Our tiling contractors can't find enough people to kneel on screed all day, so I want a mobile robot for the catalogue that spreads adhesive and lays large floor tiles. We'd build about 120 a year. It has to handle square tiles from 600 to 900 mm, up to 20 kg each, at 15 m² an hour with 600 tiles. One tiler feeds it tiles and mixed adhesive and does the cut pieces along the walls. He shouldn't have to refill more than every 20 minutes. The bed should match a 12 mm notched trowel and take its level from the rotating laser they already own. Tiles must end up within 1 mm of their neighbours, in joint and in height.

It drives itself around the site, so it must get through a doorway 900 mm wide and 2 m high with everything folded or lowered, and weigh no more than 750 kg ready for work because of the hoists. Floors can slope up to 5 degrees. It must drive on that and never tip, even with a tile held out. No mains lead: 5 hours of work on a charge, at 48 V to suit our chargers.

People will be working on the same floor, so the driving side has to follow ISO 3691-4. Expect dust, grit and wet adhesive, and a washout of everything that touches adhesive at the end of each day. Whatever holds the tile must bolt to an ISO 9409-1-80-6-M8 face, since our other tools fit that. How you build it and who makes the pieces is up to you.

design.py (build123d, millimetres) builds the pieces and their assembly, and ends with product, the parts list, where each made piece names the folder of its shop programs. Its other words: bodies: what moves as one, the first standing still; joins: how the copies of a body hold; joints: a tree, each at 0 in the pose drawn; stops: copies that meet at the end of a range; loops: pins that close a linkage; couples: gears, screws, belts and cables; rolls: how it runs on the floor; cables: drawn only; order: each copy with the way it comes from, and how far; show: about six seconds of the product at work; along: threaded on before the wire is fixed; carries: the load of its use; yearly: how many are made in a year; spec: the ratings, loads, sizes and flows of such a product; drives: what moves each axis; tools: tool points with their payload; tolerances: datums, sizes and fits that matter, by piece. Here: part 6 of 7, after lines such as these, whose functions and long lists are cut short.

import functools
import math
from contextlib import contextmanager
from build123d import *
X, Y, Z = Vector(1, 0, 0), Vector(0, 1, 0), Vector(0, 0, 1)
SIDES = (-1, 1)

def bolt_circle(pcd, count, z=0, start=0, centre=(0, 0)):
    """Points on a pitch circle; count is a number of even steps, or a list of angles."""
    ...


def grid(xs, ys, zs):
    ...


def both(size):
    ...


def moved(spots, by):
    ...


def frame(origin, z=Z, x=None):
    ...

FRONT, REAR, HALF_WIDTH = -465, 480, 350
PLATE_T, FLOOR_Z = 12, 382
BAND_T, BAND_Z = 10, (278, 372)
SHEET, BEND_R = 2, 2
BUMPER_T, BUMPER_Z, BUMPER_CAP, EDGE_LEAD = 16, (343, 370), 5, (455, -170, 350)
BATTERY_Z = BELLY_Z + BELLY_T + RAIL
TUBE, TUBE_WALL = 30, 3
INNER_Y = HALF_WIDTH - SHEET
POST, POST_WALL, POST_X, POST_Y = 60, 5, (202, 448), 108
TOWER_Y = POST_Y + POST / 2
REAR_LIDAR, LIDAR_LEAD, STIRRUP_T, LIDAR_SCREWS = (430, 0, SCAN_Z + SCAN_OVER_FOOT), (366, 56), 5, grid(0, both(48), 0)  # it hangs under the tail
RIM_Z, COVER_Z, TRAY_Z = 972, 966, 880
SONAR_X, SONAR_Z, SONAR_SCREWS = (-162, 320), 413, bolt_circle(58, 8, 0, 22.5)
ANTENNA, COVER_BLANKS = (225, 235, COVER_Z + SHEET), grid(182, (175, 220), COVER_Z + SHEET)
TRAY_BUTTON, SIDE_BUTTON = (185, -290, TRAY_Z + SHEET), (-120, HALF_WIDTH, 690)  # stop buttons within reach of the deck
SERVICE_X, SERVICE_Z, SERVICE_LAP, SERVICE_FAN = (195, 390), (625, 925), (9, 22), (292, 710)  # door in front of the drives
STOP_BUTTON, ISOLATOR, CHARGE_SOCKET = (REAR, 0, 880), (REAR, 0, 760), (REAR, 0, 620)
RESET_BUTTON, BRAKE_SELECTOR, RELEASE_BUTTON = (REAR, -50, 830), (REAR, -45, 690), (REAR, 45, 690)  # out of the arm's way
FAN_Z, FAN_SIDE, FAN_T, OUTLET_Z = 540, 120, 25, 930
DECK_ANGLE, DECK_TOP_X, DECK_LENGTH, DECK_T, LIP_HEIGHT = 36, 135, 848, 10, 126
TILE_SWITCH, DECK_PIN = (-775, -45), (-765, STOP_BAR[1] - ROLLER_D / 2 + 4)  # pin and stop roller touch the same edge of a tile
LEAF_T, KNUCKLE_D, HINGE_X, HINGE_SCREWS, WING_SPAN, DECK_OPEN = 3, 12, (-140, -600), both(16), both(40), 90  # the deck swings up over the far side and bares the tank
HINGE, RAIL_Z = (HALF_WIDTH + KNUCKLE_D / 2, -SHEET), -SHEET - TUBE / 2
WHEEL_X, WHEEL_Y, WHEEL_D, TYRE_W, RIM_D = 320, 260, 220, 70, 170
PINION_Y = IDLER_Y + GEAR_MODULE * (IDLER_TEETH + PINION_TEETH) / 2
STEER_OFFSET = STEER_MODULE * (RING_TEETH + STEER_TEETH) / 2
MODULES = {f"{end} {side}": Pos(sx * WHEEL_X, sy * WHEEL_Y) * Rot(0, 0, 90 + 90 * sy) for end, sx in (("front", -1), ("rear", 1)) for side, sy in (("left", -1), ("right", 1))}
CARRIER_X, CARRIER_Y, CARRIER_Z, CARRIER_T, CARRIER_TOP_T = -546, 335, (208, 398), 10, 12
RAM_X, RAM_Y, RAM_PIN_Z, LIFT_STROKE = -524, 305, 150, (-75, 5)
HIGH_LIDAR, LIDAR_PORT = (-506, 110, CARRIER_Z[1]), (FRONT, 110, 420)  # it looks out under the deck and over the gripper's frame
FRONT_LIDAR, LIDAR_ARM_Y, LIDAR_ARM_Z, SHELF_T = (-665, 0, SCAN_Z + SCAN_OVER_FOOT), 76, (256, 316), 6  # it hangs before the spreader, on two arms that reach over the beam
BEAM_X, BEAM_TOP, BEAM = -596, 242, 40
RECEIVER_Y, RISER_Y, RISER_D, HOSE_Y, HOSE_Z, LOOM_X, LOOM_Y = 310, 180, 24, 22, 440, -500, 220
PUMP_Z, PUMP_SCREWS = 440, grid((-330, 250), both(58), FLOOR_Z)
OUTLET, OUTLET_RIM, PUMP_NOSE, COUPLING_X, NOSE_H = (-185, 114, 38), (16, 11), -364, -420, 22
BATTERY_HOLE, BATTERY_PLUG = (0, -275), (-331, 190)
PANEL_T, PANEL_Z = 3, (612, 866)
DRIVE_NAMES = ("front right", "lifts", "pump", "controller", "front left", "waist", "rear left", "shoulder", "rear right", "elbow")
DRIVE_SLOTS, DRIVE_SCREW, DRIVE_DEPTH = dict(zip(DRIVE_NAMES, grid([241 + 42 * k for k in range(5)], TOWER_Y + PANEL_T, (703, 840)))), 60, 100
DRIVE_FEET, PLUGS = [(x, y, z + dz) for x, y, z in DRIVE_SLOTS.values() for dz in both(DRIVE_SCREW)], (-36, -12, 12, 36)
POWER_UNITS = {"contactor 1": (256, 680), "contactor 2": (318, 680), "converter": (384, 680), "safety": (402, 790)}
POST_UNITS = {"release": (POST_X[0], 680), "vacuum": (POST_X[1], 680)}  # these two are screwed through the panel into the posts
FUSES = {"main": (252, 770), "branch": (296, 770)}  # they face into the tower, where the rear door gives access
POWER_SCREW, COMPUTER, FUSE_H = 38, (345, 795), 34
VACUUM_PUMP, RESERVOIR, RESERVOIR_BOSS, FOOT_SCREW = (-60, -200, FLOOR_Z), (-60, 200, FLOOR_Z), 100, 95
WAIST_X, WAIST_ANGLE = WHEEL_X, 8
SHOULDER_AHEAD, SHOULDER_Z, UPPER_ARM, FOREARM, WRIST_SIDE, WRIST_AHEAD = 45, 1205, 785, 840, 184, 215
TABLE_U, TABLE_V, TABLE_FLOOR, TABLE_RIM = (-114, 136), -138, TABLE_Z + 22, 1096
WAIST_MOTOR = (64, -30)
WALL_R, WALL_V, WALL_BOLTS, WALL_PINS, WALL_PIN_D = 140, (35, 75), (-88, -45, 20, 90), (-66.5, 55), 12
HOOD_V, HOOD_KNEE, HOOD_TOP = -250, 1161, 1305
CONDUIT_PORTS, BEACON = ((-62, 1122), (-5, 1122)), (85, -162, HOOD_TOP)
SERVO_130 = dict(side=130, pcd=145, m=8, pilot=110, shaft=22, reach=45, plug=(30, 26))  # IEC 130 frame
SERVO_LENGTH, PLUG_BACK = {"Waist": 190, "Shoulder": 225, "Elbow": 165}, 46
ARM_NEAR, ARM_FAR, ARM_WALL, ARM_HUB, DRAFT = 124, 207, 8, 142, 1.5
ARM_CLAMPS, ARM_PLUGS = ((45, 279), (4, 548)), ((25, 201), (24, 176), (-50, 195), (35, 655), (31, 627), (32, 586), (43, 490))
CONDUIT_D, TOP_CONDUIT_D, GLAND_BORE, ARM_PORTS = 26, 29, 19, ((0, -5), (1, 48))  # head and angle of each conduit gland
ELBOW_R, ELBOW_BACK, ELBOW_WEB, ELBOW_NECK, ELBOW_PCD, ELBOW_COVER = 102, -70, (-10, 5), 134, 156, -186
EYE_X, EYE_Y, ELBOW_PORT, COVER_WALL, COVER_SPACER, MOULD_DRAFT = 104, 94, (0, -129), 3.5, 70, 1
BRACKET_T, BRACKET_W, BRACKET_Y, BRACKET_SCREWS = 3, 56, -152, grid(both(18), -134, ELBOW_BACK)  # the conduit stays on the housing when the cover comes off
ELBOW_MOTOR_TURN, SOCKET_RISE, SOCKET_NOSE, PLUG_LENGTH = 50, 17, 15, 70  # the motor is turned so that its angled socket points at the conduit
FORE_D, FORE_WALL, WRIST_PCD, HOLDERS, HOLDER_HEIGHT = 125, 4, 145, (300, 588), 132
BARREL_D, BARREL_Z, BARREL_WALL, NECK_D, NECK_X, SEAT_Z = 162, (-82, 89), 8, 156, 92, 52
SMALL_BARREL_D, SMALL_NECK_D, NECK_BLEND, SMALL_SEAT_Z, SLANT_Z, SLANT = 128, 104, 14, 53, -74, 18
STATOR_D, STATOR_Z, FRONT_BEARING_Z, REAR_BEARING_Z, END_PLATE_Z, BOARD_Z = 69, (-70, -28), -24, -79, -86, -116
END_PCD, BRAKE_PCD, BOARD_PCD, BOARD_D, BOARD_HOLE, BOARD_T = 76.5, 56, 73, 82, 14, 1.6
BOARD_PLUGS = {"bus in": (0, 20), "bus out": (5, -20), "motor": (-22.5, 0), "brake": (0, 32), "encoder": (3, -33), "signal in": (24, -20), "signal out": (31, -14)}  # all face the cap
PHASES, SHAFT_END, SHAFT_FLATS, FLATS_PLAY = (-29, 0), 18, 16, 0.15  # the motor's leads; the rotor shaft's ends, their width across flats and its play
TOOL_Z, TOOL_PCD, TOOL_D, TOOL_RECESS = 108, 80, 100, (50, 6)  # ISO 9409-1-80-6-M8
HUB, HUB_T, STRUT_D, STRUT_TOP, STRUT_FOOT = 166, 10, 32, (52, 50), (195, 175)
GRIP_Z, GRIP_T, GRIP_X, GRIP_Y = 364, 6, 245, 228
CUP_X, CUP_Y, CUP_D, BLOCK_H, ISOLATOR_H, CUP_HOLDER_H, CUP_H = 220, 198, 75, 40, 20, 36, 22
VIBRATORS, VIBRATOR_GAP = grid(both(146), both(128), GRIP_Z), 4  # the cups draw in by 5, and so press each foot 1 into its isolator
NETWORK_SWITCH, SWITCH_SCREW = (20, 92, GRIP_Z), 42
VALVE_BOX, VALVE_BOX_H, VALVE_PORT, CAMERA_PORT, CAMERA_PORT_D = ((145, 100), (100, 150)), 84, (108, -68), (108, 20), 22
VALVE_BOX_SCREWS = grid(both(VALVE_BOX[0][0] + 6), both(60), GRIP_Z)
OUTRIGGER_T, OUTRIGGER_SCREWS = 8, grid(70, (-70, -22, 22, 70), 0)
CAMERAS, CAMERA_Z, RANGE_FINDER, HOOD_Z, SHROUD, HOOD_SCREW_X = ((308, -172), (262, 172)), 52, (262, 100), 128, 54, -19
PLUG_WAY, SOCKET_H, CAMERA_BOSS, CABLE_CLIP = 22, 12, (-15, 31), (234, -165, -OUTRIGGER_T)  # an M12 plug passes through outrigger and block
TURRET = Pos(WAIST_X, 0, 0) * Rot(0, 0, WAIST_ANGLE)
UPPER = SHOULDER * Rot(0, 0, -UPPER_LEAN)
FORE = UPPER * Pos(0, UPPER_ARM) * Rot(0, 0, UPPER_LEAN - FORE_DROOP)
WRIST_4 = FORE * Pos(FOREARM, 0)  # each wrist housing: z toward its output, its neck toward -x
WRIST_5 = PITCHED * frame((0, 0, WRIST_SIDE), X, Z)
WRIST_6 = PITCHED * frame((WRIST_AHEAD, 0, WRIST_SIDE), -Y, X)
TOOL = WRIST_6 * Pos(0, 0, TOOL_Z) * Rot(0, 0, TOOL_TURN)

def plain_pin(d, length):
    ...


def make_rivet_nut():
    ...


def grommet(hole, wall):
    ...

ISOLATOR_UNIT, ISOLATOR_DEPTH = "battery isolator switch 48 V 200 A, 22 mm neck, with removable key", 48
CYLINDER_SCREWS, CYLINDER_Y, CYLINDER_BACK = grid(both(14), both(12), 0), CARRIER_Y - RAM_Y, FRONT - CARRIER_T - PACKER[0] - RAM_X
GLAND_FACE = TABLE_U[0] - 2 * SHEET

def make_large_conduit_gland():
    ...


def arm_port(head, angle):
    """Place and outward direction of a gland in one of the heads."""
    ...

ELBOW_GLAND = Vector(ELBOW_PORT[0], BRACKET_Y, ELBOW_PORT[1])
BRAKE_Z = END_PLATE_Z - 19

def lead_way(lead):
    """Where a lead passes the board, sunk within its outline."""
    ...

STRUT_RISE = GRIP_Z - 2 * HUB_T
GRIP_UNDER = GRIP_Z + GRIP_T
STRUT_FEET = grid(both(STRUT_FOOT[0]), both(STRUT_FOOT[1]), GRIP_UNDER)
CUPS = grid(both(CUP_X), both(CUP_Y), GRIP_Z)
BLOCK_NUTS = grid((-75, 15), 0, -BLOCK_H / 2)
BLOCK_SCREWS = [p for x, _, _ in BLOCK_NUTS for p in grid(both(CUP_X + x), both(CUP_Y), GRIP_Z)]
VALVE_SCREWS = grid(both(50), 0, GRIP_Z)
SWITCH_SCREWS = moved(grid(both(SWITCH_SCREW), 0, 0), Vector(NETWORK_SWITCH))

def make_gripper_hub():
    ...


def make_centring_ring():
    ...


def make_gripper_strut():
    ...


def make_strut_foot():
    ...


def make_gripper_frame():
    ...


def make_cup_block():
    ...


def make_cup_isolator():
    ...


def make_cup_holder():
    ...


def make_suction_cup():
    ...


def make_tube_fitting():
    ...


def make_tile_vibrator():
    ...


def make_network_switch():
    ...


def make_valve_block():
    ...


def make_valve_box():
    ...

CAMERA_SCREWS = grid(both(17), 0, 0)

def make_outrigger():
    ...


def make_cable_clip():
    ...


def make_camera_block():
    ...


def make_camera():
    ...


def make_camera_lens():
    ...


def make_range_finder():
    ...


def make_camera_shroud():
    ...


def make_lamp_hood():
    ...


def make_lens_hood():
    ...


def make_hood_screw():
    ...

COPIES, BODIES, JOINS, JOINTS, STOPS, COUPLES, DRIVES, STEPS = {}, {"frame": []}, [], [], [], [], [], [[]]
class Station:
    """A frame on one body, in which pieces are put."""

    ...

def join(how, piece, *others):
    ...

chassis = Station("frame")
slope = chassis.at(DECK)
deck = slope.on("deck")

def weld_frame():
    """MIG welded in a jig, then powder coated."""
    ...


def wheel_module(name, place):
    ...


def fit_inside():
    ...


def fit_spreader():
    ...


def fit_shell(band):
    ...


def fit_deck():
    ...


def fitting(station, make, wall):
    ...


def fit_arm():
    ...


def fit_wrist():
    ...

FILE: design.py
def fit_gripper(flange):
    tool = Station("gripper", TOOL)
    join("press", flange, tool.put(plain_pin(8, 16), Z, (TOOL_PCD / 2, 0, -8)))
    with tool.bench("gripper struts", Z):  # TIG welded
        hub = tool.put(make_gripper_hub, Z)
        for sx, sy, _ in grid(SIDES, SIDES, 0):
            top, foot = Vector(sx * STRUT_TOP[0], sy * STRUT_TOP[1], HUB_T), Vector(sx * STRUT_FOOT[0], sy * STRUT_FOOT[1], HUB_T + STRUT_RISE)
            along = (foot - top).normalized()
            join("weld", tool.put(make_gripper_strut, Z, frame((top + foot) / 2, along, along * along.Z - Z)), hub, tool.put(make_strut_foot, Z, foot))
        join("press", hub, tool.put(make_centring_ring, Z))
    tool.screws("Cap", 8, 20, bolt_circle(TOOL_PCD, 6, HUB_T, 30), -Z)
    with tool.bench("gripper frame", Z):
        tool.put(make_gripper_frame, Z)
        tool.put(make_valve_block, -Z, frame((0, 0, GRIP_Z), -Z, X))
        tool.put(make_network_switch, -Z, frame(NETWORK_SWITCH, -Z, X))
        tool.screws("Cap", 4, 8, VALVE_SCREWS + SWITCH_SCREWS, Z, 3)
        with tool.bench("valve box", -Z):
            tool.put(make_valve_box, Z)
            fitting(tool.at(frame((*VALVE_PORT, GRIP_Z - VALVE_BOX_H), -Z)), make_large_conduit_gland, 3)
            tool.put(grommet(CAMERA_PORT_D, 3), Z * 20, (*CAMERA_PORT, GRIP_Z - VALVE_BOX_H))
        tool.screws("Cap", 4, 10, VALVE_BOX_SCREWS, Z, 3)
    tool.screws("Countersunk", 6, 16, STRUT_FEET, -Z)
    for k, (x, y, _) in enumerate(CUPS, 1):
        corner = tool.at(Pos(x, y, GRIP_UNDER + BLOCK_H / 2) * Rot(0, 0, 0 if x > 0 else 180))
        with corner.bench(f"cup block {k}", Z):
            corner.nuts("crimp", make_rivet_nut, corner.put(make_cup_block, Z), BLOCK_NUTS, -Z)
            corner.put(make_cup_isolator, Z, (0, 0, BLOCK_H / 2))
            corner.screws("Cap", 8, 12, [(0, 0, BLOCK_H / 2)], Z, 4, via=[-Z * BLOCK_H])
        holder = corner.at(0, 0, BLOCK_H / 2 + ISOLATOR_H)
        holder.put(make_cup_holder, Z)
        holder.put(make_suction_cup, Z, (0, 0, CUP_HOLDER_H))
        holder.put(make_tube_fitting, -X, frame((-32, 0, 22), -X))
        holder.screws("Cap", 5, 8, [(32, 0, 22)], -X)
    tool.screws("Cap", 5, 20, BLOCK_SCREWS, Z)
    tool.put(make_cup_isolator, Z, *moved(VIBRATORS, Z * GRIP_T))  # they keep the shaking out of the frame, the cameras and the wrist
    for spot in VIBRATORS:
        tool.screws("Button", 8, 16, [spot], Z, via=[X * math.copysign(200, spot[0])])
    tool.put(make_tile_vibrator, Z, *moved(VIBRATORS, Z * (GRIP_T + ISOLATOR_H)))
    join("glue", tool.put(make_outrigger, X), tool.put(make_cable_clip, -Z * 20, Pos(CABLE_CLIP) * Rot(0, 0, -25)))
    tool.screws("Cap", 5, 16, OUTRIGGER_SCREWS, Z, OUTRIGGER_T)
    lenses = []
    for centre in (*CAMERAS, RANGE_FINDER):
        mount = tool.at(*centre, 0)
        mount.put(make_camera_block, Z)
        if centre in CAMERAS:
            lenses.append(mount.at(0, 0, CAMERA_Z).unit(Z, (make_camera, tool.body), (make_camera_lens, tool.body))[1])
        else:
            mount.put(make_range_finder, Z, (0, 0, CAMERA_Z))
        mount.screws("Cap", 4, 70, CAMERA_SCREWS, Z, OUTRIGGER_T)
    near = tool.at(*CAMERAS[0], 0)
    near.put(make_camera_shroud, Z * 180)
    near.put(make_lamp_hood, Z, (0, 0, HOOD_Z))
    for side in SIDES:
        near.screws("Button", 4, 10, [(0, side * SHROUD / 2, 20), (CAMERA_BOSS[0], side * SHROUD / 2, CAMERA_Z + CAMERA_BOSS[1])], Y * -side)
        near.put(make_hood_screw, Y * side, frame((HOOD_SCREW_X, side * SHROUD / 2, HOOD_Z - 10), Y * side))
    join("glue", lenses[1], tool.put(make_lens_hood, Z, (*CAMERAS[1], CAMERA_Z + 106)))
    return tool


TYRES = {}
ELBOW_FITTING = frame(ELBOW_GLAND, -Y, -X)
ELBOW_MOTOR = frame((0, 0, ELBOW_WEB[0]), -Z, X) * Rot(0, 0, ELBOW_MOTOR_TURN)
ELBOW_PLUG = ELBOW_MOTOR * frame((SOCKET_NOSE, SERVO_130["side"] / 2 + SOCKET_RISE, SERVO_LENGTH["Elbow"] - PLUG_BACK), X)
rim_band = weld_frame()
for module in MODULES.items():
    wheel_module(*module)
fit_inside()
fit_shell(rim_band)
LOOPS = fit_spreader() + fit_deck()
fit_arm()
gripper = fit_gripper(fit_wrist())


# ---------------------------------------------------------------- Cables and hoses
# Rails
#   48 V, 30 A mean and 105 A peak, in 25 mm2: battery > 125 A fuse > isolator > contactor 1 > contactor 2 > bus of the drives, return to the battery.
#   48 V behind the contactors: wrist bus (25 A, 2.5 mm2 of PTFE) and the tile vibrators (5 A).
#   48 V before the contactors, which a stop leaves on: charge socket (40 A fuse, two cores of 10 mm2), converter (15 A), tool (3 A), wrist logic (2 A), brake release unit (2 A).
#   24 V, 20 A, 14 A in use: the converter's fused outputs > safety controller, motion controller, vision computer, the logic of all nine drives, and the vacuum pump's starter (3.75 A).
#     The motion controller's outputs feed sensors, valves, both fans and the beacon, none over 0.5 A, and tell the starter when to run.
#   On each joint board two step-down converters of 0.5 A: 3.3 V from the wrist logic line, for processor, CAN and encoder; 12 V from STO line A, for the gate drivers.
# Drives; each hybrid cable carries the phases, the brake and the encoder of its motor
#   shoulder (43 A, 76 A peak, 10 mm2), waist (24 A, 70 A peak, 4 mm2), elbow (20 A, 40 A peak, 2.5 mm2): one arm drive each (60 A, 120 A peak), through the hollow waist; the elbow's runs on in the side conduit.
#   wrist pitch, wrist tilt, tool turn (8.3 A, 16 A peak): one joint board each (phases, brake output, encoder input), through the side conduit and the hollow shafts, on the two cores of the 48 V bus
#     and a signal cable of six: the CAN pair, ended with 120 ohms at the motion controller and on the last board, the logic line, STO lines A and B, and the release line.
#     The bus has two 23 A contacts a pole; all cores are threaded with their contacts crimped on, and these then snap into the plugs.
#   wheel and steering motors: one twin drive a module (2 x 15 A, 45 A peak). Lift cylinders: twin drive "lifts". Pump and comb vibrator: twin drive "pump".
# Inputs of the safety controller, 32 of 36
#   two channels each: three stop buttons, safety edge, deck switch, the pump's pressure switch, the vacuum switch, three lidars, and the four range sensors, which watch the flanks between them.
#   one each: the mirror contacts of both contactors, the reset button, and the brake release unit's contact.
#   positions and speeds of waist, shoulder and elbow: FSoE from the arm drives, over the EtherCAT line.
#   To stop, it takes STO from the drives, opens its two relays in the wrist's STO lines, and drops both contactors; all spring brakes close. The pressure switch stops only the pump.
#   Vacuum pump, valve block, cameras and all encoders stay alive, so a hanging tile is held and watched. Power returns only after both mirror contacts have closed and reset is pressed.
#   The low lidars watch a half circle each, 170 over the floor, the front one from before the comb; the high one watches the laying place from 460.
#   Their field sets follow the safe positions. The gripper goes down only while the wheels stand and the low field, whole, is empty; the high field then leaves out the gripper's outline,
#     and the low one does so for the last 150, at 250 mm/s at most, while both go on watching all round it.
#   It holds the wrist's centre, which it knows safely, within 25 degrees of the front or else within 550 of the waist's axis: however the wrist is turned, tank empty and with a 20 kg tile, the machine stands on 10 degrees of slope.
#   Ramps of 0.5 s on the shoulder keep the tilting moment on the waist's bearing at 1680 of its 1764 N m.
# Brake release, without drive power
#   The key selector picks the wheels, one of waist, shoulder and elbow, or the wrist, and locks the contactors out; while the button is held, the release unit opens those brakes, from its own battery if the large one is flat.
# Other inputs
#   tile sensor, laser receivers, adhesive valves: 24 V and CAN from the motion controller. The lidars' scans, for navigation: Ethernet to the vision computer, and from there to the motion controller.
#   gripper: 48 V from the tool's and the vibrators' fuses, 24 V and Ethernet from the vision computer, and the vacuum tube, through the upper arm and the top conduit; its PoE switch serves cameras, range finder and valve block.
CABLES = []
DUCT_Z, LANE_Y, CHANNEL_X = 598, 296, (185, -258)


def route(station, *points):
    return [(station.body, Vector(station.point(*p))) for p in points]


def cable(d, *runs, finish="black rubber"):
    """Straight between the corner points of its runs, with bends of three diameters' radius."""
    points = [p for run in runs for p in (run if isinstance(run, list) else route(chassis, run))]
    ways = [(q - p).normalized() for (_, p), (_, q) in zip(points, points[1:])]
    legs = [0, *(3.1 * d * math.tan(math.radians(a.get_angle(b)) / 2) for a, b in zip(ways, ways[1:])), 0]
    room = [min((q - p).length / (a + b + 0.01), 1) for (_, p), (_, q), a, b in zip(points, points[1:], legs, legs[1:])]
    through = [(*points[0], ways[0])]
    for (body, p), a, b, leg, before, after in zip(points[1:], ways, ways[1:], legs[1:], room, room[1:]):
        leg *= min(before, after)
        through += [(body, p - a * leg, a), (body, p + b * leg, b)]
    through.append((*points[-1], ways[-1]))
    lay(d, finish, [p for k, p in enumerate(through) if k in (0, len(through) - 1) or (p[1] - through[k - 1][1]).length > 1 and (p[1] - through[-1][1]).length > 1])


def conduit(d, start, end, *runs):
    """A corrugated conduit that hangs in a curve through its points; start and end are the ways of its fittings."""
    points = [p for run in runs for p in run]
    chords = [q - p for (_, p), (_, q) in zip(points, points[1:])]
    ways = [Vector(start), *((a / a.length ** 2 + b / b.length ** 2).normalized() for a, b in zip(chords, chords[1:])), Vector(end)]
    lay(d, "#141414 plastic", [(*point, way) for point, way in zip(points, ways)])


def lay(d, finish, through):
    CABLES.append({"d": d, "finish": finish, "through": [[body, [round(v, 2) for v in p], [round(v, 4) for v in way]] for body, p, way in through]})


def from_plug(unit, plug):
    """From a plug in the cabinet down to the duct beneath it."""
    x, y, z = DRIVE_SLOTS[unit]
    lane = LANE_Y + 3 * plug
    return route(chassis, (x, y + DRIVE_DEPTH + 12, z + PLUGS[plug]), (x, lane, z + PLUGS[plug]), (x, lane, DUCT_Z))


def across(unit, plug, y):
    return from_plug(unit, plug) + route(chassis, (DRIVE_SLOTS[unit][0], y, DUCT_Z))


def forward(unit, plug, side, z, to=CHANNEL_X[1]):
    """From the cabinet along the channel beside the tank."""
    y = side * (LANE_Y + 3 * plug + 3)
    return (from_plug(unit, plug) if side > 0 else across(unit, plug, y)) + route(chassis, (CHANNEL_X[0], y, z), (to, y, z))


def on_panel(unit, dx, dz, depth):
    """A terminal of the power panel, and a point in front of it."""
    x, z = {"computer": COMPUTER, **POWER_UNITS, **POST_UNITS}[unit]
    return route(chassis, *((x + dx, -TOWER_Y - PANEL_T - out, z + dz) for out in (depth, max(depth, 70) + 34)))


def under_panel(terminal, y):
    """From a terminal of the power panel down to the duct, and along it between the tower's posts to y."""
    x, out, _ = terminal[-1][1]
    lane = min(max(x, POST_X[0] + 34), POST_X[1] - 34)
    return terminal + route(chassis, (x, out, DUCT_Z), *[(lane, out + 50, DUCT_Z)] * (lane != x), (lane, y, DUCT_Z))


def on_fuse(unit, dx, dz, out=40):
    """A terminal of a fuse holder, and a point in front of it."""
    x, z = FUSES[unit]
    return route(chassis, *((x + dx, FUSE_H - TOWER_Y + y, z + dz) for y in (0, out)))


def under_fuse(dx, dz, out, x):
    """From a branch fuse down the tower, and out beneath the power panel at x."""
    terminal = on_fuse("branch", dx, dz, out)
    u, v, _ = terminal[-1][1]
    return terminal + route(chassis, (u, v, DUCT_Z - 4), (x, -TOWER_Y - 40, DUCT_Z - 4))


def from_battery(dx, z):
    (x, y), (plug_y, top) = BATTERY_HOLE, BATTERY_PLUG
    return route(chassis, (x + dx, plug_y, BATTERY_Z + top), (x + dx, plug_y, 290), (x + dx, y, 335), (x + dx, y, z))

def wire_supply():
    red, yellow, y, main_x = "#c0281e rubber", "#e0b020 rubber", BATTERY_HOLE[1], FUSES["main"][0]
    door, (_, _, switch) = REAR - SHEET - ISOLATOR_DEPTH, ISOLATOR
    cable(10, from_battery(-12, 440), (main_x, y, 440), (main_x, -64, 590), on_fuse("main", 0, -18)[::-1], finish=red)
    cable(10, on_fuse("main", 0, 18, 56), (370, -48, switch + 18), (395, -14, switch), (door, -14, switch), finish=red)
    first, second = on_panel("contactor 1", 0, -13, 70), on_panel("contactor 2", 0, -13, 70)
    cable(10, (door, 14, switch), (385, 14, switch), (385, 14, 585), (268, -90, 585), (*tuple(first[1][1])[:2], 585), first[::-1], finish=red)
    cable(10, on_panel("contactor 1", 0, 13, 70), on_panel("contactor 2", 0, 13, 70)[::-1], finish=red)
    cable(10, under_panel(second, 0)[:-1], from_plug("rear left", 0)[::-1], finish=red)
    cable(10, from_battery(12, 420), (241, y, 420), (241, y, DUCT_Z), from_plug("front right", 0)[::-1])
    for row in (0, 1):  # bus, STO with EtherCAT, and 24 V with the release lines, from drive to drive
        (x0, y, z), (x1, _, _) = (DRIVE_SLOTS[DRIVE_NAMES[k + row]] for k in (0, 8))
        cable(10, *((x, y + DRIVE_DEPTH + 17, z + PLUGS[0]) for x in (x0, x1)), finish=red)
        cable(6, *((x, y + DRIVE_DEPTH + 15, z + PLUGS[3]) for x in (x0, x1)), finish=yellow)
        cable(5, *((x, y + DRIVE_DEPTH + 14.5, z + PLUGS[3] + 6) for x in (x0, x1)), finish=red)
    cable(5, from_plug("front right", 3)[:2], from_plug("lifts", 3)[1::-1], finish=red)
    cable(6, from_plug("rear right", 3)[:2], from_plug("elbow", 3)[1::-1], finish=yellow)
    cable(10, from_plug("rear right", 0)[:2], from_plug("elbow", 0)[1::-1], finish=red)
    cable(10, (door, 0, switch - 18), (390, 0, switch - 18), (362, -66, switch), on_fuse("branch", 12, -8)[::-1], finish=red)
    cable(8, under_panel(second, 0)[:3], under_fuse(-12, -22, 28, POWER_UNITS["contactor 2"][0] - 12)[::-1], finish=red)
    cable(8, from_plug("lifts", 0), route(chassis, (FUSES["branch"][0] - 24, -30, DUCT_Z + 14), (FUSES["branch"][0] - 24, -30, FUSES["branch"][1] - 8)), on_fuse("branch", -12, -8)[::-1])  # return
    for side, finish in zip(SIDES, (red, "black rubber")):
        cable(7, (REAR - 30, 4 * side, CHARGE_SOCKET[2]), (410, 4 * side, CHARGE_SOCKET[2]), (350, 4 * side - 54, 660), on_fuse("branch", 14 + 4 * side, -22, 50 + 4 * side)[::-1], finish=finish)
    cable(5, under_fuse(0, -22, 18, POWER_UNITS["converter"][0]), under_panel(on_panel("converter", 0, -20, 50), 0)[2::-1], finish=red)
    cable(4, on_panel("converter", 12, 20, 50), on_panel("safety", 12, -20, 80)[::-1], finish=red)
    cable(4, on_panel("converter", -20, 25, 50), on_panel("computer", 0, PLUGS[1], 112)[::-1], finish=red)
    cable(6, under_panel(on_panel("converter", -20, -20, 50), 240), (330, 300, DUCT_Z), from_plug("controller", 1)[::-1], finish=red)  # 24 V
    cable(6, under_panel(on_panel("computer", -6, PLUGS[3], 112), 240), (335, 300, DUCT_Z), from_plug("controller", 0)[::-1])  # Ethernet
    cable(6, under_panel(on_panel("safety", 6, -8, 80), 240), from_plug("elbow", 3)[::-1])  # EtherCAT with FSoE
    cable(5, under_panel(on_panel("safety", 12, -8, 80), 240), from_plug("rear right", 3)[::-1], finish=yellow)  # STO
    for contactor in ("contactor 1", "contactor 2"):
        cable(3, on_panel("safety", -12, -20, 80), on_panel(contactor, 18, 0, 56)[::-1])  # coil
        cable(3, on_panel("safety", -24, -20, 80), on_panel(contactor, -18, 0, 56)[::-1], finish=yellow)  # mirror contact
    cable(5, under_panel(on_panel("converter", -10, -20, 50), 240), from_plug("rear left", 3)[::-1], finish=red)  # the drives' logic
    cable(5, on_panel("converter", 22, 0, 50), on_panel("vacuum", 0, 0, 50)[::-1], finish=red)
    cable(3, under_panel(on_panel("vacuum", -10, -20, 50), 240), (335, 300, DUCT_Z), from_plug("controller", 2)[::-1])  # run
    release = lambda dx, dz, y: under_panel(on_panel("release", dx, dz, 80), y)[::-1]
    cable(4, under_fuse(6, -8, 34, 250), release(0, -22, 0)[2:], finish=red)
    cable(5, from_plug("front right", 3), release(12, -22, 240), finish=red)
    for (_, y, z), dx in ((BRAKE_SELECTOR, -12), (RELEASE_BUTTON, -6)):
        cable(5, (REAR - 40, y, z), (404, y, z), (404, y, DUCT_Z - 10), release(dx, -10, y))
    cable(4, on_panel("release", 0, 22, 80), on_panel("safety", -24, 0, 80)[::-1])  # its contact, and the wrist's release line
    cable(3, under_fuse(-6, -8, 34, POWER_UNITS["safety"][0] - 24), under_panel(on_panel("safety", -24, 10, 80), 0)[2::-1], finish=red)  # the wrist's logic line, which also feeds both relays
    cable(4, under_panel(on_panel("safety", -24, 20, 80), 240), (335, 300, DUCT_Z), from_plug("controller", 1)[::-1])  # the wrist's CAN pair
    cable(3, across("controller", 2, 70), (420, 70, FAN_Z), (REAR - SHEET - FAN_T / 2 - 8, 70, FAN_Z), (REAR - SHEET - FAN_T / 2, FAN_SIDE / 2, FAN_Z))
    (x, z), y = SERVICE_FAN, HALF_WIDTH - FAN_T / 2
    cable(3, from_plug("controller", 2)[:2], (x, y, z + FAN_SIDE), (x, y, z + FAN_SIDE / 2))


def wire_sensors():
    safety = lambda dx, dz, y=-40: under_panel(on_panel("safety", dx, dz, 80), y)[::-1]
    computer = lambda dx: under_panel(on_panel("computer", dx, PLUGS[3], 112), -40)[::-1]
    lane, low = 306, LIDAR_PORT[2]
    cable(5, (REAR - 40, 0, STOP_BUTTON[2]), (400, 0, STOP_BUTTON[2]), safety(-10, 0))
    _, y, z = RESET_BUTTON
    cable(4, (REAR - 40, y, z), (POWER_UNITS["safety"][0] - 18, y, z), safety(-18, 0, y))
    x, y, z = RESERVOIR
    cable(4, (x, y + 12, z + RESERVOIR_BOSS + 24), (x, 282, z + RESERVOIR_BOSS + 24), (CHANNEL_X[0], 282, z + RESERVOIR_BOSS + 24), (CHANNEL_X[0], 282, DUCT_Z), safety(-18, 8, 200))
    x, y, z = TRAY_BUTTON
    cable(5, (x, y, z - 40), (x, y, DUCT_Z), safety(-10, 8, y))
    x, y, z = SIDE_BUTTON
    cable(5, (x, y - 40, z), (x, y - 65, z), (x, y - 65, DUCT_Z), safety(-10, 16, y - 65))
    cable(4, route(slope, *grid([HINGE_X[1] - x for x in (25, 50)], TUBE - INNER_Y + 6, RAIL_Z)), (-370, -lane, 500), (110, -lane, 500), (150, -lane, DUCT_Z), safety(-5, 24, -lane))
    cable(4, (PUMP_NOSE, HOSE_Y - 12, PUMP_Z + 46), (PUMP_NOSE, -66, PUMP_Z + 46), (-330, -66, low), (380, -66, low), safety(-5, 0))
    (_, port, _), (rear_x, _, rear_z), (lead_x, lead_y) = LIDAR_PORT, REAR_LIDAR, LIDAR_LEAD
    for dy, front_end, rear_end in ((-3, safety(0, 10), safety(0, 18)), (3, computer(0), computer(6))):
        cable(5, (HIGH_LIDAR[0] + 36, port + dy, low), (-430, port + dy, low), (-390, 66 + dy, low), (350, 66 + dy, low), front_end)
        cable(5, (rear_x - 36, dy, rear_z - 24), (lead_x + dy, dy, rear_z - 24), (lead_x + dy, lead_y, 320), (lead_x + dy, lead_y, 480), rear_end)
    (x, _, foot), before = FRONT_LIDAR, CARRIER_X - 8
    for dy, end in ((-3, safety(0, 2)), (3, computer(-6))):  # along the lidar's arm, and over the carrier
        y = dy - LIDAR_ARM_Y - 16
        cable(5, (x - dy, -40, foot - 24), (x - dy, y, foot - 24), (x - dy, y, foot + 28), (before, y, LIDAR_ARM_Z[1] - 14), (before, y, low), (-500, dy - port, low), (-430, dy - port, low), (-390, dy - 66, low + 8), (350, dy - 66, low + 8), end)
    cable(4, (REAR + BAND_T, *EDGE_LEAD[1:]), EDGE_LEAD, (*EDGE_LEAD[:2], 480), safety(-15, 20)[1:])
    cable(4, (*ANTENNA[:2], COVER_Z - 10), (*ANTENNA[:2], 915), (DRIVE_SLOTS["controller"][0], 290, 915), from_plug("controller", 3)[1::-1])
    for side in SIDES:
        for k, x in enumerate(SONAR_X):
            rise = [(x, side * lane, SONAR_Z), *[(CHANNEL_X[0], side * lane, SONAR_Z)] * (x < 0), (max(x, CHANNEL_X[0]), side * lane, DUCT_Z)]
            cable(4, (x, side * (HALF_WIDTH - 14), SONAR_Z), *rise, safety(5 + 5 * k, 24 + 4 * side, side * lane))
    x, y = TILE_SWITCH
    cable(4, forward("controller", 2, 1, 448, -385), (-425, LOOM_Y, HOSE_Z + 10), (-500, LOOM_Y, HOSE_Z + 10), (-510, 320, HOSE_Z + 10),  # the loop beside the hinges lets the deck swing
          route(deck, (-760, 300, -16), (-760, y + 30, -16), (x, y, -16), (x, y, DECK_T)))


def wire_chassis():
    for name, place in MODULES.items():
        fork, side, over = Station(f"{name} fork", place), 1 if "right" in name else -1, DUCT_Z + 4
        wheel_plug, steer_plug = WHEEL_D / 2 + PINION_Y + 258, FLOOR_Z + 190
        for plug, station, y, top in ((1, fork, 0, wheel_plug), (2, chassis.at(place), STEER_OFFSET, steer_plug)):
            end = route(chassis.at(place), (0, y, over - 30 * (plug == 1))) + route(station, (0, y, top))
            if "front" in name:
                run = forward(name, plug, side, 420 + 14 * plug)
                cable(8, run, (CHANNEL_X[1], run[-1][1].Y, end[0][1].Z), end)
            else:
                cable(8, across(name, plug, end[0][1].Y - 20 * side) if side < 0 else from_plug(name, plug)[:2] + route(chassis, (DRIVE_SLOTS[name][0], LANE_Y, end[0][1].Z)), end)
    cable(8, across("pump", 1, 0), (283, 0, PUMP_Z + 48))
    x, y, z = VACUUM_PUMP
    cable(5, under_panel(on_panel("vacuum", 0, -20, 50), 0)[:3], (400, -LANE_Y, DUCT_Z - 10), (CHANNEL_X[0] + 40, -LANE_Y, DUCT_Z - 10), (CHANNEL_X[0] - 20, -LANE_Y, 450), (x + 30, -LANE_Y, 450), (x + 30, y - 42, 450))
    comb, beam = Station("spreader"), BEAM_TOP + 20
    for side, plug in zip(SIDES, (1, 2)):
        nose = lambda dy, dz: route(chassis, (-425, side * LOOM_Y + dy, HOSE_Z + dz))
        cable(7, forward("lifts", plug, side, 460, -385), nose(0, -8), (LOOM_X, side * LOOM_Y, HOSE_Z - 8), (LOOM_X, side * LOOM_Y, 330), (RAM_X, side * (RAM_Y - CYLINDER_Y), 330))
        cable(5, forward("controller", 2, side, 472, -385), nose(side * 9, 3), (-570, side * (LOOM_Y + 9), HOSE_Z + 3), (-630, side * 240, 380), route(comb, (BEAM_X + 4, side * 240, beam), (BEAM_X + 4, side * (RECEIVER_Y - 38), beam)))
        cable(4, route(comb, (BEAM_X + 4, side * (RECEIVER_Y - 19), beam - 13), (BEAM_X + 4, side * 226, beam - 13), (BEAM_X, side * 226, beam + 30), (BEAM_X, side * (RISER_Y + 26), beam + 30)))
        sweep_out = route(comb, (BEAM_X, side * HOSE_Y, HOSE_Z), (BEAM_X, side * RISER_Y, HOSE_Z), (BEAM_X, side * RISER_Y, BEAM_TOP + 120))  # two bends leave slack for the lift's stroke
        cable(25, (COUPLING_X, side * HOSE_Y, PUMP_Z), sweep_out, finish="#d9d9d6 rubber")
    cable(6, forward("pump", 2, 1, 484, -385), (-425, LOOM_Y - 9, HOSE_Z + 3), (-558, LOOM_Y - 9, HOSE_Z + 3), (-566, 150, 410), (-580, 56, 400), route(comb, (BEAM_X + 4, 56, 300), (BEAM_X + 4, 32, 300)))


def up_the_waist(start, u, v, rise=42):
    """On through the hollow reducer, to a corner over the turret's floor."""
    return start + route(chassis.at(TURRET), (u, v, 700)) + route(turret, (u, v, TABLE_FLOOR + rise))


def wire_arm():
    blue, (pump_x, pump_y, _), (tank_x, tank_y, _) = "#3c8fd0 plastic", VACUUM_PUMP, RESERVOIR
    upper, fore = Station("upper arm", UPPER), Station("forearm", FORE)
    (side_v, port_z), (tool_v, _), wall = *CONDUIT_PORTS, TABLE_U[0] + 8
    cable(8, (pump_x + 50, pump_y, FLOOR_Z + 114), (pump_x + 50, pump_y, 535), (85, pump_y, 535), (85, -120, FLOOR_Z + 5), (85, 120, FLOOR_Z + 5), (85, tank_y, 530), (tank_x + 50, tank_y, 530), (tank_x + 50, tank_y, FLOOR_Z + 104), finish=blue)
    cable(8, up_the_waist(route(chassis, (tank_x - 50, tank_y, FLOOR_Z + 104), (tank_x - 50, tank_y, 530), (tank_x - 30, 270, 500), (255, 270, 480), (255, 60, 560)), -2, 19), route(turret, (wall, tool_v + 4.1, port_z - 1.5)), finish=blue)
    (u, v), waist_plug, shoulder_plug = WAIST_MOTOR, TABLE_FLOOR + SERVO_LENGTH["Waist"] - PLUG_BACK, WALL_V[0] - SERVO_LENGTH["Shoulder"] + PLUG_BACK
    cable(14, up_the_waist(across("waist", 1, 20), 15, 4, 30), route(turret, (15, -100, TABLE_FLOOR + 30), (u + 30, -175, 1160), (u + 30, -150, waist_plug + 25), (u, v - 60, waist_plug)))
    cable(18, up_the_waist(across("shoulder", 1, 20), 0, -15, 53), route(turret, (0, -75, TABLE_FLOOR + 53), (34, shoulder_plug, TABLE_FLOOR + 53), (34, shoulder_plug, SHOULDER_Z - 15)))
    side_port = lambda across_by, up_by: route(turret, *grid((-50, wall), side_v + across_by, port_z + up_by))
    cable(12, up_the_waist(across("elbow", 1, 20), -15, -8), side_port(*ELBOW_CABLE_WAY))
    fused = lambda dx: (terminal := on_fuse("branch", dx, 22, 22)) + route(chassis, (*tuple(terminal[-1][1])[:2], 660), (WAIST_X - 20, -30, 640))
    starts = (under_panel(on_panel("safety", -24, 26, 80), -20), -9, 2), (fused(-6), -19, 4.7), (fused(-12), -19, 1.3)
    for (d, finish, way), start in zip(BUS_CORES, starts):
        cable(d, up_the_waist(*start), side_port(*way), finish=finish)
    cable(5, up_the_waist(fused(8), 0, 2), route(turret, (wall, tool_v, port_z + 4.6)))  # 48 V for the tool, and for its vibrators
    cable(8, up_the_waist(under_panel(on_panel("computer", 0, PLUGS[2], 112), -20), -11, 12), route(turret, (wall, tool_v - 4.1, port_z - 1.5)))  # tool cable
    slack = [(u, HOOD_V + 22, z) for u, z in ((40, 1185), (40, 1285), (118, 1285), (118, 1200))]  # for the hood to slide off
    cable(4, up_the_waist(across("controller", 3, 30), 8, 17), route(turret, (12, -170, 1135), *slack, (*BEACON[:2], 1200), (*BEACON[:2], HOOD_TOP - 14)))

    mouth, clip_z = GLAND_FACE - 34, ARM_NEAR - CONDUIT_D / 2 - 2
    elbow_fitting = fore.at(ELBOW_FITTING)
    conduit(CONDUIT_D, Z, elbow_fitting.way(-X), route(turret, (mouth, side_v, port_z + 54), (-169, -71, 1249), (-221, -87, 1264), (-274, -90, 1226), (-269, 9, 1156), (-249, 82, 1227), (-205, 86, 1334)),
            route(upper, (59, 219, clip_z - 8), *((x, y + dy, clip_z) for x, y in ARM_CLAMPS for dy in both(8)), (-30, 613, clip_z - 5)),
            route(fore, (-69, -187, 90), (-121, -227, 49), (-157, -229, -13), (-142, -207, -82), (-98, -195, -122)), route(elbow_fitting, (54, 0, 34)))
    (low, low_out), (high, high_out) = (arm_port(*port) for port in ARM_PORTS)
    conduit(CONDUIT_D, Z, upper.way(-low_out), route(turret, (mouth, tool_v, port_z + 54), (-202, -47, 1255), (-290, -62, 1268), (-332, 9, 1243), (-317, 98, 1213), (-269, 158, 1182)), route(upper, tuple(low + low_out * 24), tuple(low + low_out * 8)))
    cable(16, route(upper, tuple(low - low_out * 11), (40, 10, 174), (20, 200, 174), (20, UPPER_ARM + 25, 174), tuple(high - high_out * 11)))
    gland = grid(*VALVE_PORT, [GRIP_Z - VALVE_BOX_H - z for z in (24, 8)])
    conduit(TOP_CONDUIT_D, upper.way(high_out), gripper.way(Z), route(upper, tuple(high + high_out * 8), tuple(high + high_out * 24)),
            route(fore, (107, 215, 157), (168, 258, 90), (201, 224, 34), (236, 158, 6), *((x, HOLDER_HEIGHT, 0) for x in (HOLDERS[0] - 12, HOLDERS[0] + 12)), (406, 152, 7), (507, 147, 8), *((x, HOLDER_HEIGHT, 0) for x in (HOLDERS[1] - 12, HOLDERS[1] + 12)),
                  (668, 90, 46), (645, -53, 108), (590, -195, 110), (558, -336, 116), (594, -425, 128), (680, -444, 152), (755, -357, 180), (800, -235, 186), (873, -169, 190)),
            route(gripper, (-12, 10, 62), (64, -20, 117), (106, -60, 200), *gland))

    (x, z), (dx, dz) = ELBOW_PORT, ELBOW_CABLE_WAY
    cable(12, route(fore.at(ELBOW_PLUG), *grid(0, 0, (PLUG_LENGTH, PLUG_LENGTH + 16))), route(fore, (x + dx, BRACKET_Y, z + dz)))
    for k, (d, finish, (dx, dz)) in enumerate(BUS_CORES):  # round the motor, and through the neck
        y, level = 4 * (k - 1), z + 28 + 4 * k
        cable(d, route(fore, (x + dx, BRACKET_Y, z + dz), *grid(x + dx, BRACKET_Y + 18, (z + dz, level)), (70, -70, level), *grid(84, y, (level, -36)), (130, y, -36)), into_joint(Station("forearm", WRIST_4), SEAT_Z, 57, -18, k), finish=finish)


# Signal cable, plus and minus of the wrist: diameter, colour, and place beside the elbow's cable in the 19 bore of the side conduit's fittings, which they fill by half
BUS_CORES, ELBOW_CABLE_WAY = ((4, "#e0b020 rubber", (-3.7, 3.7)), (3.2, "#c0281e rubber", (0.7, 5.8)), (3.2, "black rubber", (-5.8, -0.7))), (2.3, -2.3)
PLUG_RISE = 36  # a mated power plug stands 26 over the board, and its cores bend above it


def bus_pin(k, end):
    x, y = BOARD_PLUGS[f"{'bus' if k else 'signal'} {end}"]
    return x + (0, -2.85, 2.85)[k], y


def into_joint(housing, seat, x, z, k):
    """A core of the bus, through a wrist housing's neck and down beside the motor can to the joint board."""
    board, y = seat + BOARD_Z - BOARD_T, 4 * (k - 1)
    lane, low = (-0.85 * x, (0.5 * x + y if k else -0.53 * x)), board - (PLUG_RISE if k else 24)
    return route(housing, (-x, y, z), (*lane, board + 20), (*lane, low), *[(-10, -42, low), (24, -38, low)] * (k == 0), (*bus_pin(k, "in"), low), (*bus_pin(k, "in"), board))


def wire_wrist():
    pitch, tilt, turn = Station("forearm", WRIST_4), Station("wrist link", WRIST_5), Station("hand link", WRIST_6)
    board = BOARD_Z - BOARD_T
    for k, ((d, finish, _), (x, y, _)) in enumerate(zip(BUS_CORES, bolt_circle(4.2, 3, 0, 90))):
        for housing, onward in ((pitch, into_joint(tilt, SEAT_Z, 57, 0, k)), (tilt, into_joint(turn, SMALL_SEAT_Z, 49, 0, k))):
            cable(d, route(housing.at(0, 0, SEAT_Z), *grid(*bus_pin(k, "out"), (board, board - PLUG_RISE)), *grid(x, y, (board - PLUG_RISE, 58))), onward, finish=finish)
    for seat in (pitch.at(0, 0, SEAT_Z), tilt.at(0, 0, SEAT_Z), turn.at(0, 0, SMALL_SEAT_Z)):  # the leads lie in the board's notches
        down = lambda lead, start, rise: grid(*lead_way(lead), (start, board - rise)) + grid(*BOARD_PLUGS[lead], (board - rise, board))
        cable(4, route(seat, (*PHASES, STATOR_Z[0] + 6), (*PHASES, END_PLATE_Z - 4), (-39, 4, END_PLATE_Z - 14), *down("motor", BOARD_Z + 8, PLUG_RISE)))
        cable(2, route(seat, (0, 32, BRAKE_Z + 5), *down("brake", BRAKE_Z + 5, 16)))
        cable(2, route(seat, (3, -28, BRAKE_Z - 3), *down("encoder", BRAKE_Z - 3, 16)))


def wire_gripper():
    top, fitting_z, (port_x, port_y) = GRIP_Z - VALVE_BOX_H, GRIP_UNDER + BLOCK_H + ISOLATOR_H + 22, CAMERA_PORT
    cable(14, route(gripper, (*VALVE_PORT, top + 11), (*VALVE_PORT, GRIP_Z - 18), (42, -15, GRIP_Z - 18)))
    for sx, sy, _ in grid(SIDES, SIDES, 0):
        flip = lambda *points: route(gripper, *((sx * x, sy * y, z) for x, y, z in points))
        cable(6, flip((42, 18, GRIP_Z - 22), (92, 34, GRIP_Z - 22), (92, 34, GRIP_UNDER + 30), (92, CUP_Y, fitting_z), (CUP_X - 47, CUP_Y, fitting_z)), finish="#3c8fd0 plastic")
        cable(4, flip((30, 25, GRIP_Z - 14), (30, 46, GRIP_Z - 14), (100, 46, GRIP_Z - 14), (100, 46, GRIP_UNDER + 50), (146, 70, GRIP_UNDER + 50), (146, 103, GRIP_UNDER + 50)))
    (switch_x, switch_y, _), level = NETWORK_SWITCH, GRIP_Z - 22
    cable(8, route(gripper, (*VALVE_PORT, top + 11), (*VALVE_PORT, GRIP_Z - 40), (70, -40, GRIP_Z - 40), (switch_x + 20, switch_y - 60, GRIP_Z - 40), (switch_x + 20, switch_y - 22, level)))  # 48 V and Ethernet
    cable(5, route(gripper, (switch_x - 20, switch_y - 22, level), (switch_x - 20, 25, level)))
    for k, (x, y) in enumerate((*CAMERAS, RANGE_FINDER)):
        out, port, (clip_x, clip_y, clip_z) = switch_y + 8 * (k - 1), port_y + 5 * (k - 1), CABLE_CLIP
        clipped = [(clip_x + s * 27, clip_y - s * 12.6, clip_z - 7) for s in SIDES] * (k == 0)
        cable(5, route(gripper, (switch_x + 34, out, level), (port_x, out, level), (port_x, port, level), (port_x, port, top - 30), (150, 12 * k - 12, 40), (150, 12 * k - 12, -26), *clipped, (x, y, -26), (x, y, CAMERA_Z - SOCKET_H)))


turret = Station("turret", TURRET)
wire_supply()
wire_sensors()
wire_chassis()
wire_arm()
wire_wrist()
wire_gripper()


def copies(piece):
    make, places = COPIES[piece]
    return [place * make() for place in places]


def arm_pose(*angles):
    return dict(zip(("waist", "shoulder", "elbow", "wrist pitch", "wrist tilt", "tool turn"), angles))


def comb_height(mm):
    return {"left comb lift": mm, "right comb lift": mm}


if __name__ == "__main__":
    assembly = Compound(children=[
        *copies("Main plate"),  # Main plate
        *copies("Rim band"),  # Rim band
        *copies("Front beam"),  # Front beam
        *copies("Belly half"),  # Belly half
        *copies("Battery rail"),  # Battery rail
        *copies("Front tower post"),  # Front tower post
        *copies("Rear tower post"),  # Rear tower post
        *copies("Arm base plate"),  # Arm base plate
        *copies("Front post"),  # Front post
        *copies("Upper post"),  # Upper post
        *copies("Rear post"),  # Rear post
        *copies("Panel lug"),  # Panel lug
        *copies("Deck rail"),  # Deck rail
        *copies("Bolt lug"),  # Bolt lug
        *copies("Short rear post"),  # Short rear post
        *copies("Rail lug"),  # Rail lug
        *copies("Lidar stirrup"),  # Lidar stirrup
        *copies("Cross tube"),  # Cross tube
        *copies("Top tube"),  # Top tube
        *copies("Rivet nut"),  # Rivet nut
        *copies("Grommet 50x12"),  # Grommet 50x12
        *copies("Grommet 14x12"),  # Grommet 14x12
        *copies("Grommet 20x12"),  # Grommet 20x12
        *copies("Grommet 40x12"),  # Grommet 40x12
        *copies("Steering motor"),  # Steering motor
        *copies("Steering motor shaft"),  # Steering motor shaft
        *copies("Cap screw M5x16"),  # Cap screw M5x16
        *copies("Drop case"),  # Drop case
        *copies("Drive motor"),  # Drive motor
        *copies("Drive motor shaft"),  # Drive motor shaft
        *copies("Countersunk screw M5x16"),  # Countersunk screw M5x16
        *copies("Bearing 6206 inner"),  # Bearing 6206 inner
        *copies("Bearing 6206 outer"),  # Bearing 6206 outer
        *copies("Axle"),  # Axle
        *copies("Axle spacer"),  # Axle spacer
        *copies("Axle key"),  # Axle key
        *copies("Wheel gear"),  # Wheel gear
        *copies("Idler pin"),  # Idler pin
        *copies("Idler gear"),  # Idler gear
        *copies("Bearing 6303 inner"),  # Bearing 6303 inner
        *copies("Bearing 6303 outer"),  # Bearing 6303 outer
        *copies("Idler shim"),  # Idler shim
        *copies("Drive pinion"),  # Drive pinion
        *copies("End washer"),  # End washer
        *copies("Button screw M5x12"),  # Button screw M5x12
        *copies("Fork cheek"),  # Fork cheek
        *copies("Cap screw M8x30"),  # Cap screw M8x30
        *copies("Grooved pin 4x12"),  # Grooved pin 4x12
        *copies("Bearing 6005 inner"),  # Bearing 6005 inner
        *copies("Bearing 6005 outer"),  # Bearing 6005 outer
        *copies("Drop case lid"),  # Drop case lid
        *copies("Sealing washer"),  # Sealing washer
        *copies("Button screw M6x12"),  # Button screw M6x12
        *copies("Wheel hub"),  # Wheel hub
        *copies("Tyre"),  # Tyre
        *copies("Cap screw M8x20"),  # Cap screw M8x20
        *copies("Steering guard"),  # Steering guard
        *copies("Steering gear"),  # Steering gear
        *copies("Countersunk screw M8x40"),  # Countersunk screw M8x40
        *copies("Slewing ring inner"),  # Slewing ring inner
        *copies("Slewing ring outer"),  # Slewing ring outer
        *copies("Cap screw M5x25"),  # Cap screw M5x25
        *copies("Steering pinion"),  # Steering pinion
        *copies("Bearing 6805 inner"),  # Bearing 6805 inner
        *copies("Bearing 6805 outer"),  # Bearing 6805 outer
        *copies("Pinion housing"),  # Pinion housing
        *copies("Dowel pin 5x20"),  # Dowel pin 5x20
        *copies("Cap screw M6x70"),  # Cap screw M6x70
        *copies("Battery"),  # Battery
        *copies("Pump"),  # Pump
        *copies("Pump screw"),  # Pump screw
        *copies("Pressure switch"),  # Pressure switch
        *copies("Pump gasket"),  # Pump gasket
        *copies("Vacuum pump"),  # Vacuum pump
        *copies("Reservoir"),  # Reservoir
        *copies("Vacuum switch"),  # Vacuum switch
        *copies("Cap screw M5x12"),  # Cap screw M5x12
        *copies("Lidar"),  # Lidar
        *copies("Cap screw M5x10"),  # Cap screw M5x10
        *copies("Power panel"),  # Power panel
        *copies("Clinch nut M4"),  # Clinch nut M4
        *copies("Main fuse"),  # Main fuse
        *copies("Branch fuses"),  # Branch fuses
        *copies("Cap screw M4x8"),  # Cap screw M4x8
        *copies("Cap screw M5x8"),  # Cap screw M5x8
        *copies("Contactor"),  # Contactor
        *copies("Converter"),  # Converter
        *copies("Safety controller"),  # Safety controller
        *copies("Vision computer"),  # Vision computer
        *copies("Release unit"),  # Release unit
        *copies("Pump starter"),  # Pump starter
        *copies("Tank trough"),  # Tank trough
        *copies("Tank front"),  # Tank front
        *copies("Tank rear"),  # Tank rear
        *copies("Tank lid"),  # Tank lid
        *copies("Tank gutter"),  # Tank gutter
        *copies("Drain pipe"),  # Drain pipe
        *copies("Apron cheek"),  # Apron cheek
        *copies("Mouth seal"),  # Mouth seal
        *copies("Cap screw M8x16"),  # Cap screw M8x16
        *copies("Cabinet"),  # Cabinet
        *copies("Twin drive"),  # Twin drive
        *copies("Motion controller"),  # Motion controller
        *copies("Arm drive"),  # Arm drive
        *copies("Tray"),  # Tray
        *copies("Stop button"),  # Stop button
        *copies("Panel nut"),  # Panel nut
        *copies("Button screw M5x8"),  # Button screw M5x8
        *copies("Left shell"),  # Left shell
        *copies("Clinch nut M5"),  # Clinch nut M5
        *copies("Clinch nut M3"),  # Clinch nut M3
        *copies("Corner panel"),  # Corner panel
        *copies("Button screw M5x16"),  # Button screw M5x16
        *copies("Range sensor"),  # Range sensor
        *copies("Button screw M3x8"),  # Button screw M3x8
        *copies("Left front panel"),  # Left front panel
        *copies("Hatch"),  # Hatch
        *copies("Hatch pivot"),  # Hatch pivot
        *copies("Pivot bush"),  # Pivot bush
        *copies("Latch plate"),  # Latch plate
        *copies("Latch key"),  # Latch key
        *copies("Button screw M4x12"),  # Button screw M4x12
        *copies("Lock nut M4"),  # Lock nut M4
        *copies("Latch cam"),  # Latch cam
        *copies("Cam washer"),  # Cam washer
        *copies("Button screw M4x8"),  # Button screw M4x8
        *copies("Right shell"),  # Right shell
        *copies("Right front panel"),  # Right front panel
        *copies("Service door"),  # Service door
        *copies("Fan"),  # Fan
        *copies("Button screw M4x35"),  # Button screw M4x35
        *copies("Nose panel"),  # Nose panel
        *copies("Loom grommet"),  # Loom grommet
        *copies("Grommet 36x2"),  # Grommet 36x2
        *copies("Grommet 20x2"),  # Grommet 20x2
        *copies("Rear door"),  # Rear door
        *copies("Charge socket"),  # Charge socket
        *copies("Push button"),  # Push button
        *copies("Brake selector"),  # Brake selector
        *copies("Isolator"),  # Isolator
        *copies("Isolator key"),  # Isolator key
        *copies("Top cover"),  # Top cover
        *copies("Antenna"),  # Antenna
        *copies("Button screw M4x10"),  # Button screw M4x10
        *copies("Antenna nut"),  # Antenna nut
        *copies("Tail skirt"),  # Tail skirt
        *copies("Button screw M5x10"),  # Button screw M5x10
        *copies("Side skirt"),  # Side skirt
        *copies("Nose skirt"),  # Nose skirt
        *copies("Lifting ring"),  # Lifting ring
        *copies("Cap screw M10x45"),  # Cap screw M10x45
        *copies("Bumper"),  # Bumper
        *copies("Bumper cap"),  # Bumper cap
        *copies("Carrier back"),  # Carrier back
        *copies("Cylinder packer"),  # Cylinder packer
        *copies("Lift cylinder"),  # Lift cylinder
        *copies("Lift ram"),  # Lift ram
        *copies("Countersunk screw M6x45"),  # Countersunk screw M6x45
        *copies("Lidar arm"),  # Lidar arm
        *copies("Countersunk screw M6x25"),  # Countersunk screw M6x25
        *copies("Carrier side"),  # Carrier side
        *copies("Carrier top"),  # Carrier top
        *copies("Button screw M5x20"),  # Button screw M5x20
        *copies("Carrier front"),  # Carrier front
        *copies("Spreader box"),  # Spreader box
        *copies("Pivot lug"),  # Pivot lug
        *copies("Slot lug"),  # Slot lug
        *copies("Riser"),  # Riser
        *copies("Spreader beam"),  # Spreader beam
        *copies("Beam sleeve"),  # Beam sleeve
        *copies("Spreader end"),  # Spreader end
        *copies("Side comb"),  # Side comb
        *copies("Wash plug"),  # Wash plug
        *copies("Rub rail"),  # Rub rail
        *copies("Cap screw M6x10"),  # Cap screw M6x10
        *copies("Front comb"),  # Front comb
        *copies("Rear comb"),  # Rear comb
        *copies("Spreader partition"),  # Spreader partition
        *copies("Receiver frame"),  # Receiver frame
        *copies("Receiver window"),  # Receiver window
        *copies("Comb vibrator"),  # Comb vibrator
        *copies("Cap screw M8x55"),  # Cap screw M8x55
        *copies("Adhesive valve"),  # Adhesive valve
        *copies("Pin washer"),  # Pin washer
        *copies("Shoulder screw 10x50"),  # Shoulder screw 10x50
        *copies("Lock nut M8"),  # Lock nut M8
        *copies("Lidar shelf"),  # Lidar shelf
        *copies("Deck bolt body"),  # Deck bolt body
        *copies("Deck bolt pin"),  # Deck bolt pin
        *copies("Deck switch"),  # Deck switch
        *copies("Button screw M5x25"),  # Button screw M5x25
        *copies("Gas spring tube"),  # Gas spring tube
        *copies("Gas spring rod"),  # Gas spring rod
        *copies("Deck lug"),  # Deck lug
        *copies("Shoulder screw 10x12"),  # Shoulder screw 10x12
        *copies("Deck"),  # Deck
        *copies("Deck lip"),  # Deck lip
        *copies("Deck keeper"),  # Deck keeper
        *copies("Foot roller"),  # Foot roller
        *copies("Roller clutch HF1012"),  # Roller clutch HF1012
        *copies("Shoulder screw 10x40"),  # Shoulder screw 10x40
        *copies("Long channel"),  # Long channel
        *copies("Roller"),  # Roller
        *copies("Roller clutch HF0612"),  # Roller clutch HF0612
        *copies("Dowel pin 6x40"),  # Dowel pin 6x40
        *copies("Short channel"),  # Short channel
        *copies("Stop bar"),  # Stop bar
        *copies("Stop roller"),  # Stop roller
        *copies("Shoulder screw 10x30"),  # Shoulder screw 10x30
        *copies("Tile sensor"),  # Tile sensor
        *copies("Stop pin"),  # Stop pin
        *copies("Hinge leaf"),  # Hinge leaf
        *copies("Hinge wing"),  # Hinge wing
        *copies("Countersunk screw M5x20"),  # Countersunk screw M5x20
        *copies("Waist ring"),  # Waist ring
        *copies("Waist reducer case"),  # Waist reducer case
        *copies("Waist reducer output"),  # Waist reducer output
        *copies("Waist seal"),  # Waist seal
        *copies("Grease nipple"),  # Grease nipple
        *copies("Cap screw M8x25"),  # Cap screw M8x25
        *copies("Zeroing pin"),  # Zeroing pin
        *copies("Turret table"),  # Turret table
        *copies("Dowel pin 12x30"),  # Dowel pin 12x30
        *copies("Shoulder wall"),  # Shoulder wall
        *copies("Cap screw M10x30"),  # Cap screw M10x30
        *copies("Vent plug"),  # Vent plug
        *copies("Waist motor"),  # Waist motor
        *copies("Waist motor rotor"),  # Waist motor rotor
        *copies("Waist input gear"),  # Waist input gear
        *copies("Cap screw M6x25"),  # Cap screw M6x25
        *copies("Cap screw M6x20"),  # Cap screw M6x20
        *copies("Shoulder reducer case"),  # Shoulder reducer case
        *copies("Shoulder reducer output"),  # Shoulder reducer output
        *copies("Shoulder motor"),  # Shoulder motor
        *copies("Shoulder motor rotor"),  # Shoulder motor rotor
        *copies("Shoulder input gear"),  # Shoulder input gear
        *copies("Gland plate"),  # Gland plate
        *copies("Conduit elbow"),  # Conduit elbow
        *copies("Gland nut"),  # Gland nut
        *copies("Turret hood"),  # Turret hood
        *copies("Hood front"),  # Hood front
        *copies("Hood rear"),  # Hood rear
        *copies("Beacon base"),  # Beacon base
        *copies("Beacon dome"),  # Beacon dome
        *copies("Button screw M5x6"),  # Button screw M5x6
        *copies("Upper arm"),  # Upper arm
        *copies("Hard washer M12"),  # Hard washer M12
        *copies("Cap screw M12x45"),  # Cap screw M12x45
        *copies("Elbow housing"),  # Elbow housing
        *copies("Seal carrier"),  # Seal carrier
        *copies("Input seal"),  # Input seal
        *copies("Elbow reducer case"),  # Elbow reducer case
        *copies("Elbow reducer output"),  # Elbow reducer output
        *copies("Cap screw M8x35"),  # Cap screw M8x35
        *copies("Elbow motor"),  # Elbow motor
        *copies("Elbow motor rotor"),  # Elbow motor rotor
        *copies("Elbow input gear"),  # Elbow input gear
        *copies("Eye bolt"),  # Eye bolt
        *copies("Dowel pin 10x30"),  # Dowel pin 10x30
        *copies("Hard washer M10"),  # Hard washer M10
        *copies("Cap screw M10x40"),  # Cap screw M10x40
        *copies("Conduit gland"),  # Conduit gland
        *copies("Arm cover"),  # Arm cover
        *copies("Large conduit gland"),  # Large conduit gland
        *copies("Saddle clip"),  # Saddle clip
        *copies("Cover spacer"),  # Cover spacer
        *copies("Motor plug"),  # Motor plug
        *copies("Gland bracket"),  # Gland bracket
        *copies("Elbow cover"),  # Elbow cover
        *copies("Forearm tube"),  # Forearm tube
        *copies("Conduit holder"),  # Conduit holder
        *copies("Elbow flange"),  # Elbow flange
        *copies("Wrist flange"),  # Wrist flange
        *copies("Pitch housing"),  # Pitch housing
        *copies("Large motor can"),  # Large motor can
        *copies("Wrist stator"),  # Wrist stator
        *copies("Rotor shaft"),  # Rotor shaft
        *copies("Wrist rotor"),  # Wrist rotor
        *copies("Bearing 6804 inner"),  # Bearing 6804 inner
        *copies("Bearing 6804 outer"),  # Bearing 6804 outer
        *copies("Tube bush"),  # Tube bush
        *copies("Shaft seal"),  # Shaft seal
        *copies("Wave spring"),  # Wave spring
        *copies("Motor end plate"),  # Motor end plate
        *copies("Cap screw M4x16"),  # Cap screw M4x16
        *copies("Brake body"),  # Brake body
        *copies("Brake disc"),  # Brake disc
        *copies("Cap screw M3x25"),  # Cap screw M3x25

        *copies("Encoder head"),  # Encoder head
        *copies("Encoder ring"),  # Encoder ring
        *copies("Board spacer"),  # Board spacer
        *copies("Joint board"),  # Joint board
        *copies("Cap screw M3x6"),  # Cap screw M3x6
        *copies("Large circular spline"),  # Large circular spline
        *copies("Large flexspline"),  # Large flexspline
        *copies("Large wave generator"),  # Large wave generator
        *copies("Cap screw M6x40"),  # Cap screw M6x40
        *copies("Link flange"),  # Link flange
        *copies("Cable tube"),  # Cable tube
        *copies("Wrist cap"),  # Wrist cap
        *copies("Tilt housing"),  # Tilt housing
        *copies("Turn housing"),  # Turn housing
        *copies("Type plate"),  # Type plate
        *copies("Small motor can"),  # Small motor can
        *copies("Small circular spline"),  # Small circular spline
        *copies("Small flexspline"),  # Small flexspline
        *copies("Small wave generator"),  # Small wave generator
        *copies("Cap screw M5x40"),  # Cap screw M5x40
        *copies("Flange seal"),  # Flange seal
        *copies("Tool flange"),  # Tool flange
        *copies("Cap screw M6x16"),  # Cap screw M6x16
        *copies("Blanking plug"),  # Blanking plug
        *copies("Small wrist cap"),  # Small wrist cap
        *copies("Cap screw M3x12"),  # Cap screw M3x12
        *copies("Dowel pin 8x16"),  # Dowel pin 8x16
        *copies("Gripper hub"),  # Gripper hub
        *copies("Gripper strut"),  # Gripper strut
        *copies("Strut foot"),  # Strut foot
        *copies("Centring ring"),  # Centring ring
        *copies("Gripper frame"),  # Gripper frame
        *copies("Valve block"),  # Valve block
        *copies("Network switch"),  # Network switch
        *copies("Valve box"),  # Valve box
        *copies("Grommet 22x3"),  # Grommet 22x3
        *copies("Cap screw M4x10"),  # Cap screw M4x10
        *copies("Countersunk screw M6x16"),  # Countersunk screw M6x16
        *copies("Cup block"),  # Cup block
        *copies("Cup isolator"),  # Cup isolator
        *copies("Cap screw M8x12"),  # Cap screw M8x12
        *copies("Cup holder"),  # Cup holder
        *copies("Suction cup"),  # Suction cup
        *copies("Tube fitting"),  # Tube fitting
        *copies("Cap screw M5x20"),  # Cap screw M5x20
        *copies("Button screw M8x16"),  # Button screw M8x16
        *copies("Tile vibrator"),  # Tile vibrator
        *copies("Outrigger"),  # Outrigger
        *copies("Cable clip"),  # Cable clip
        *copies("Camera block"),  # Camera block
        *copies("Camera"),  # Camera
        *copies("Camera lens"),  # Camera lens
        *copies("Cap screw M4x70"),  # Cap screw M4x70
        *copies("Range finder"),  # Range finder
        *copies("Camera shroud"),  # Camera shroud
        *copies("Lamp hood"),  # Lamp hood
        *copies("Hood screw"),  # Hood screw
        *copies("Lens hood"),  # Lens hood
    ])
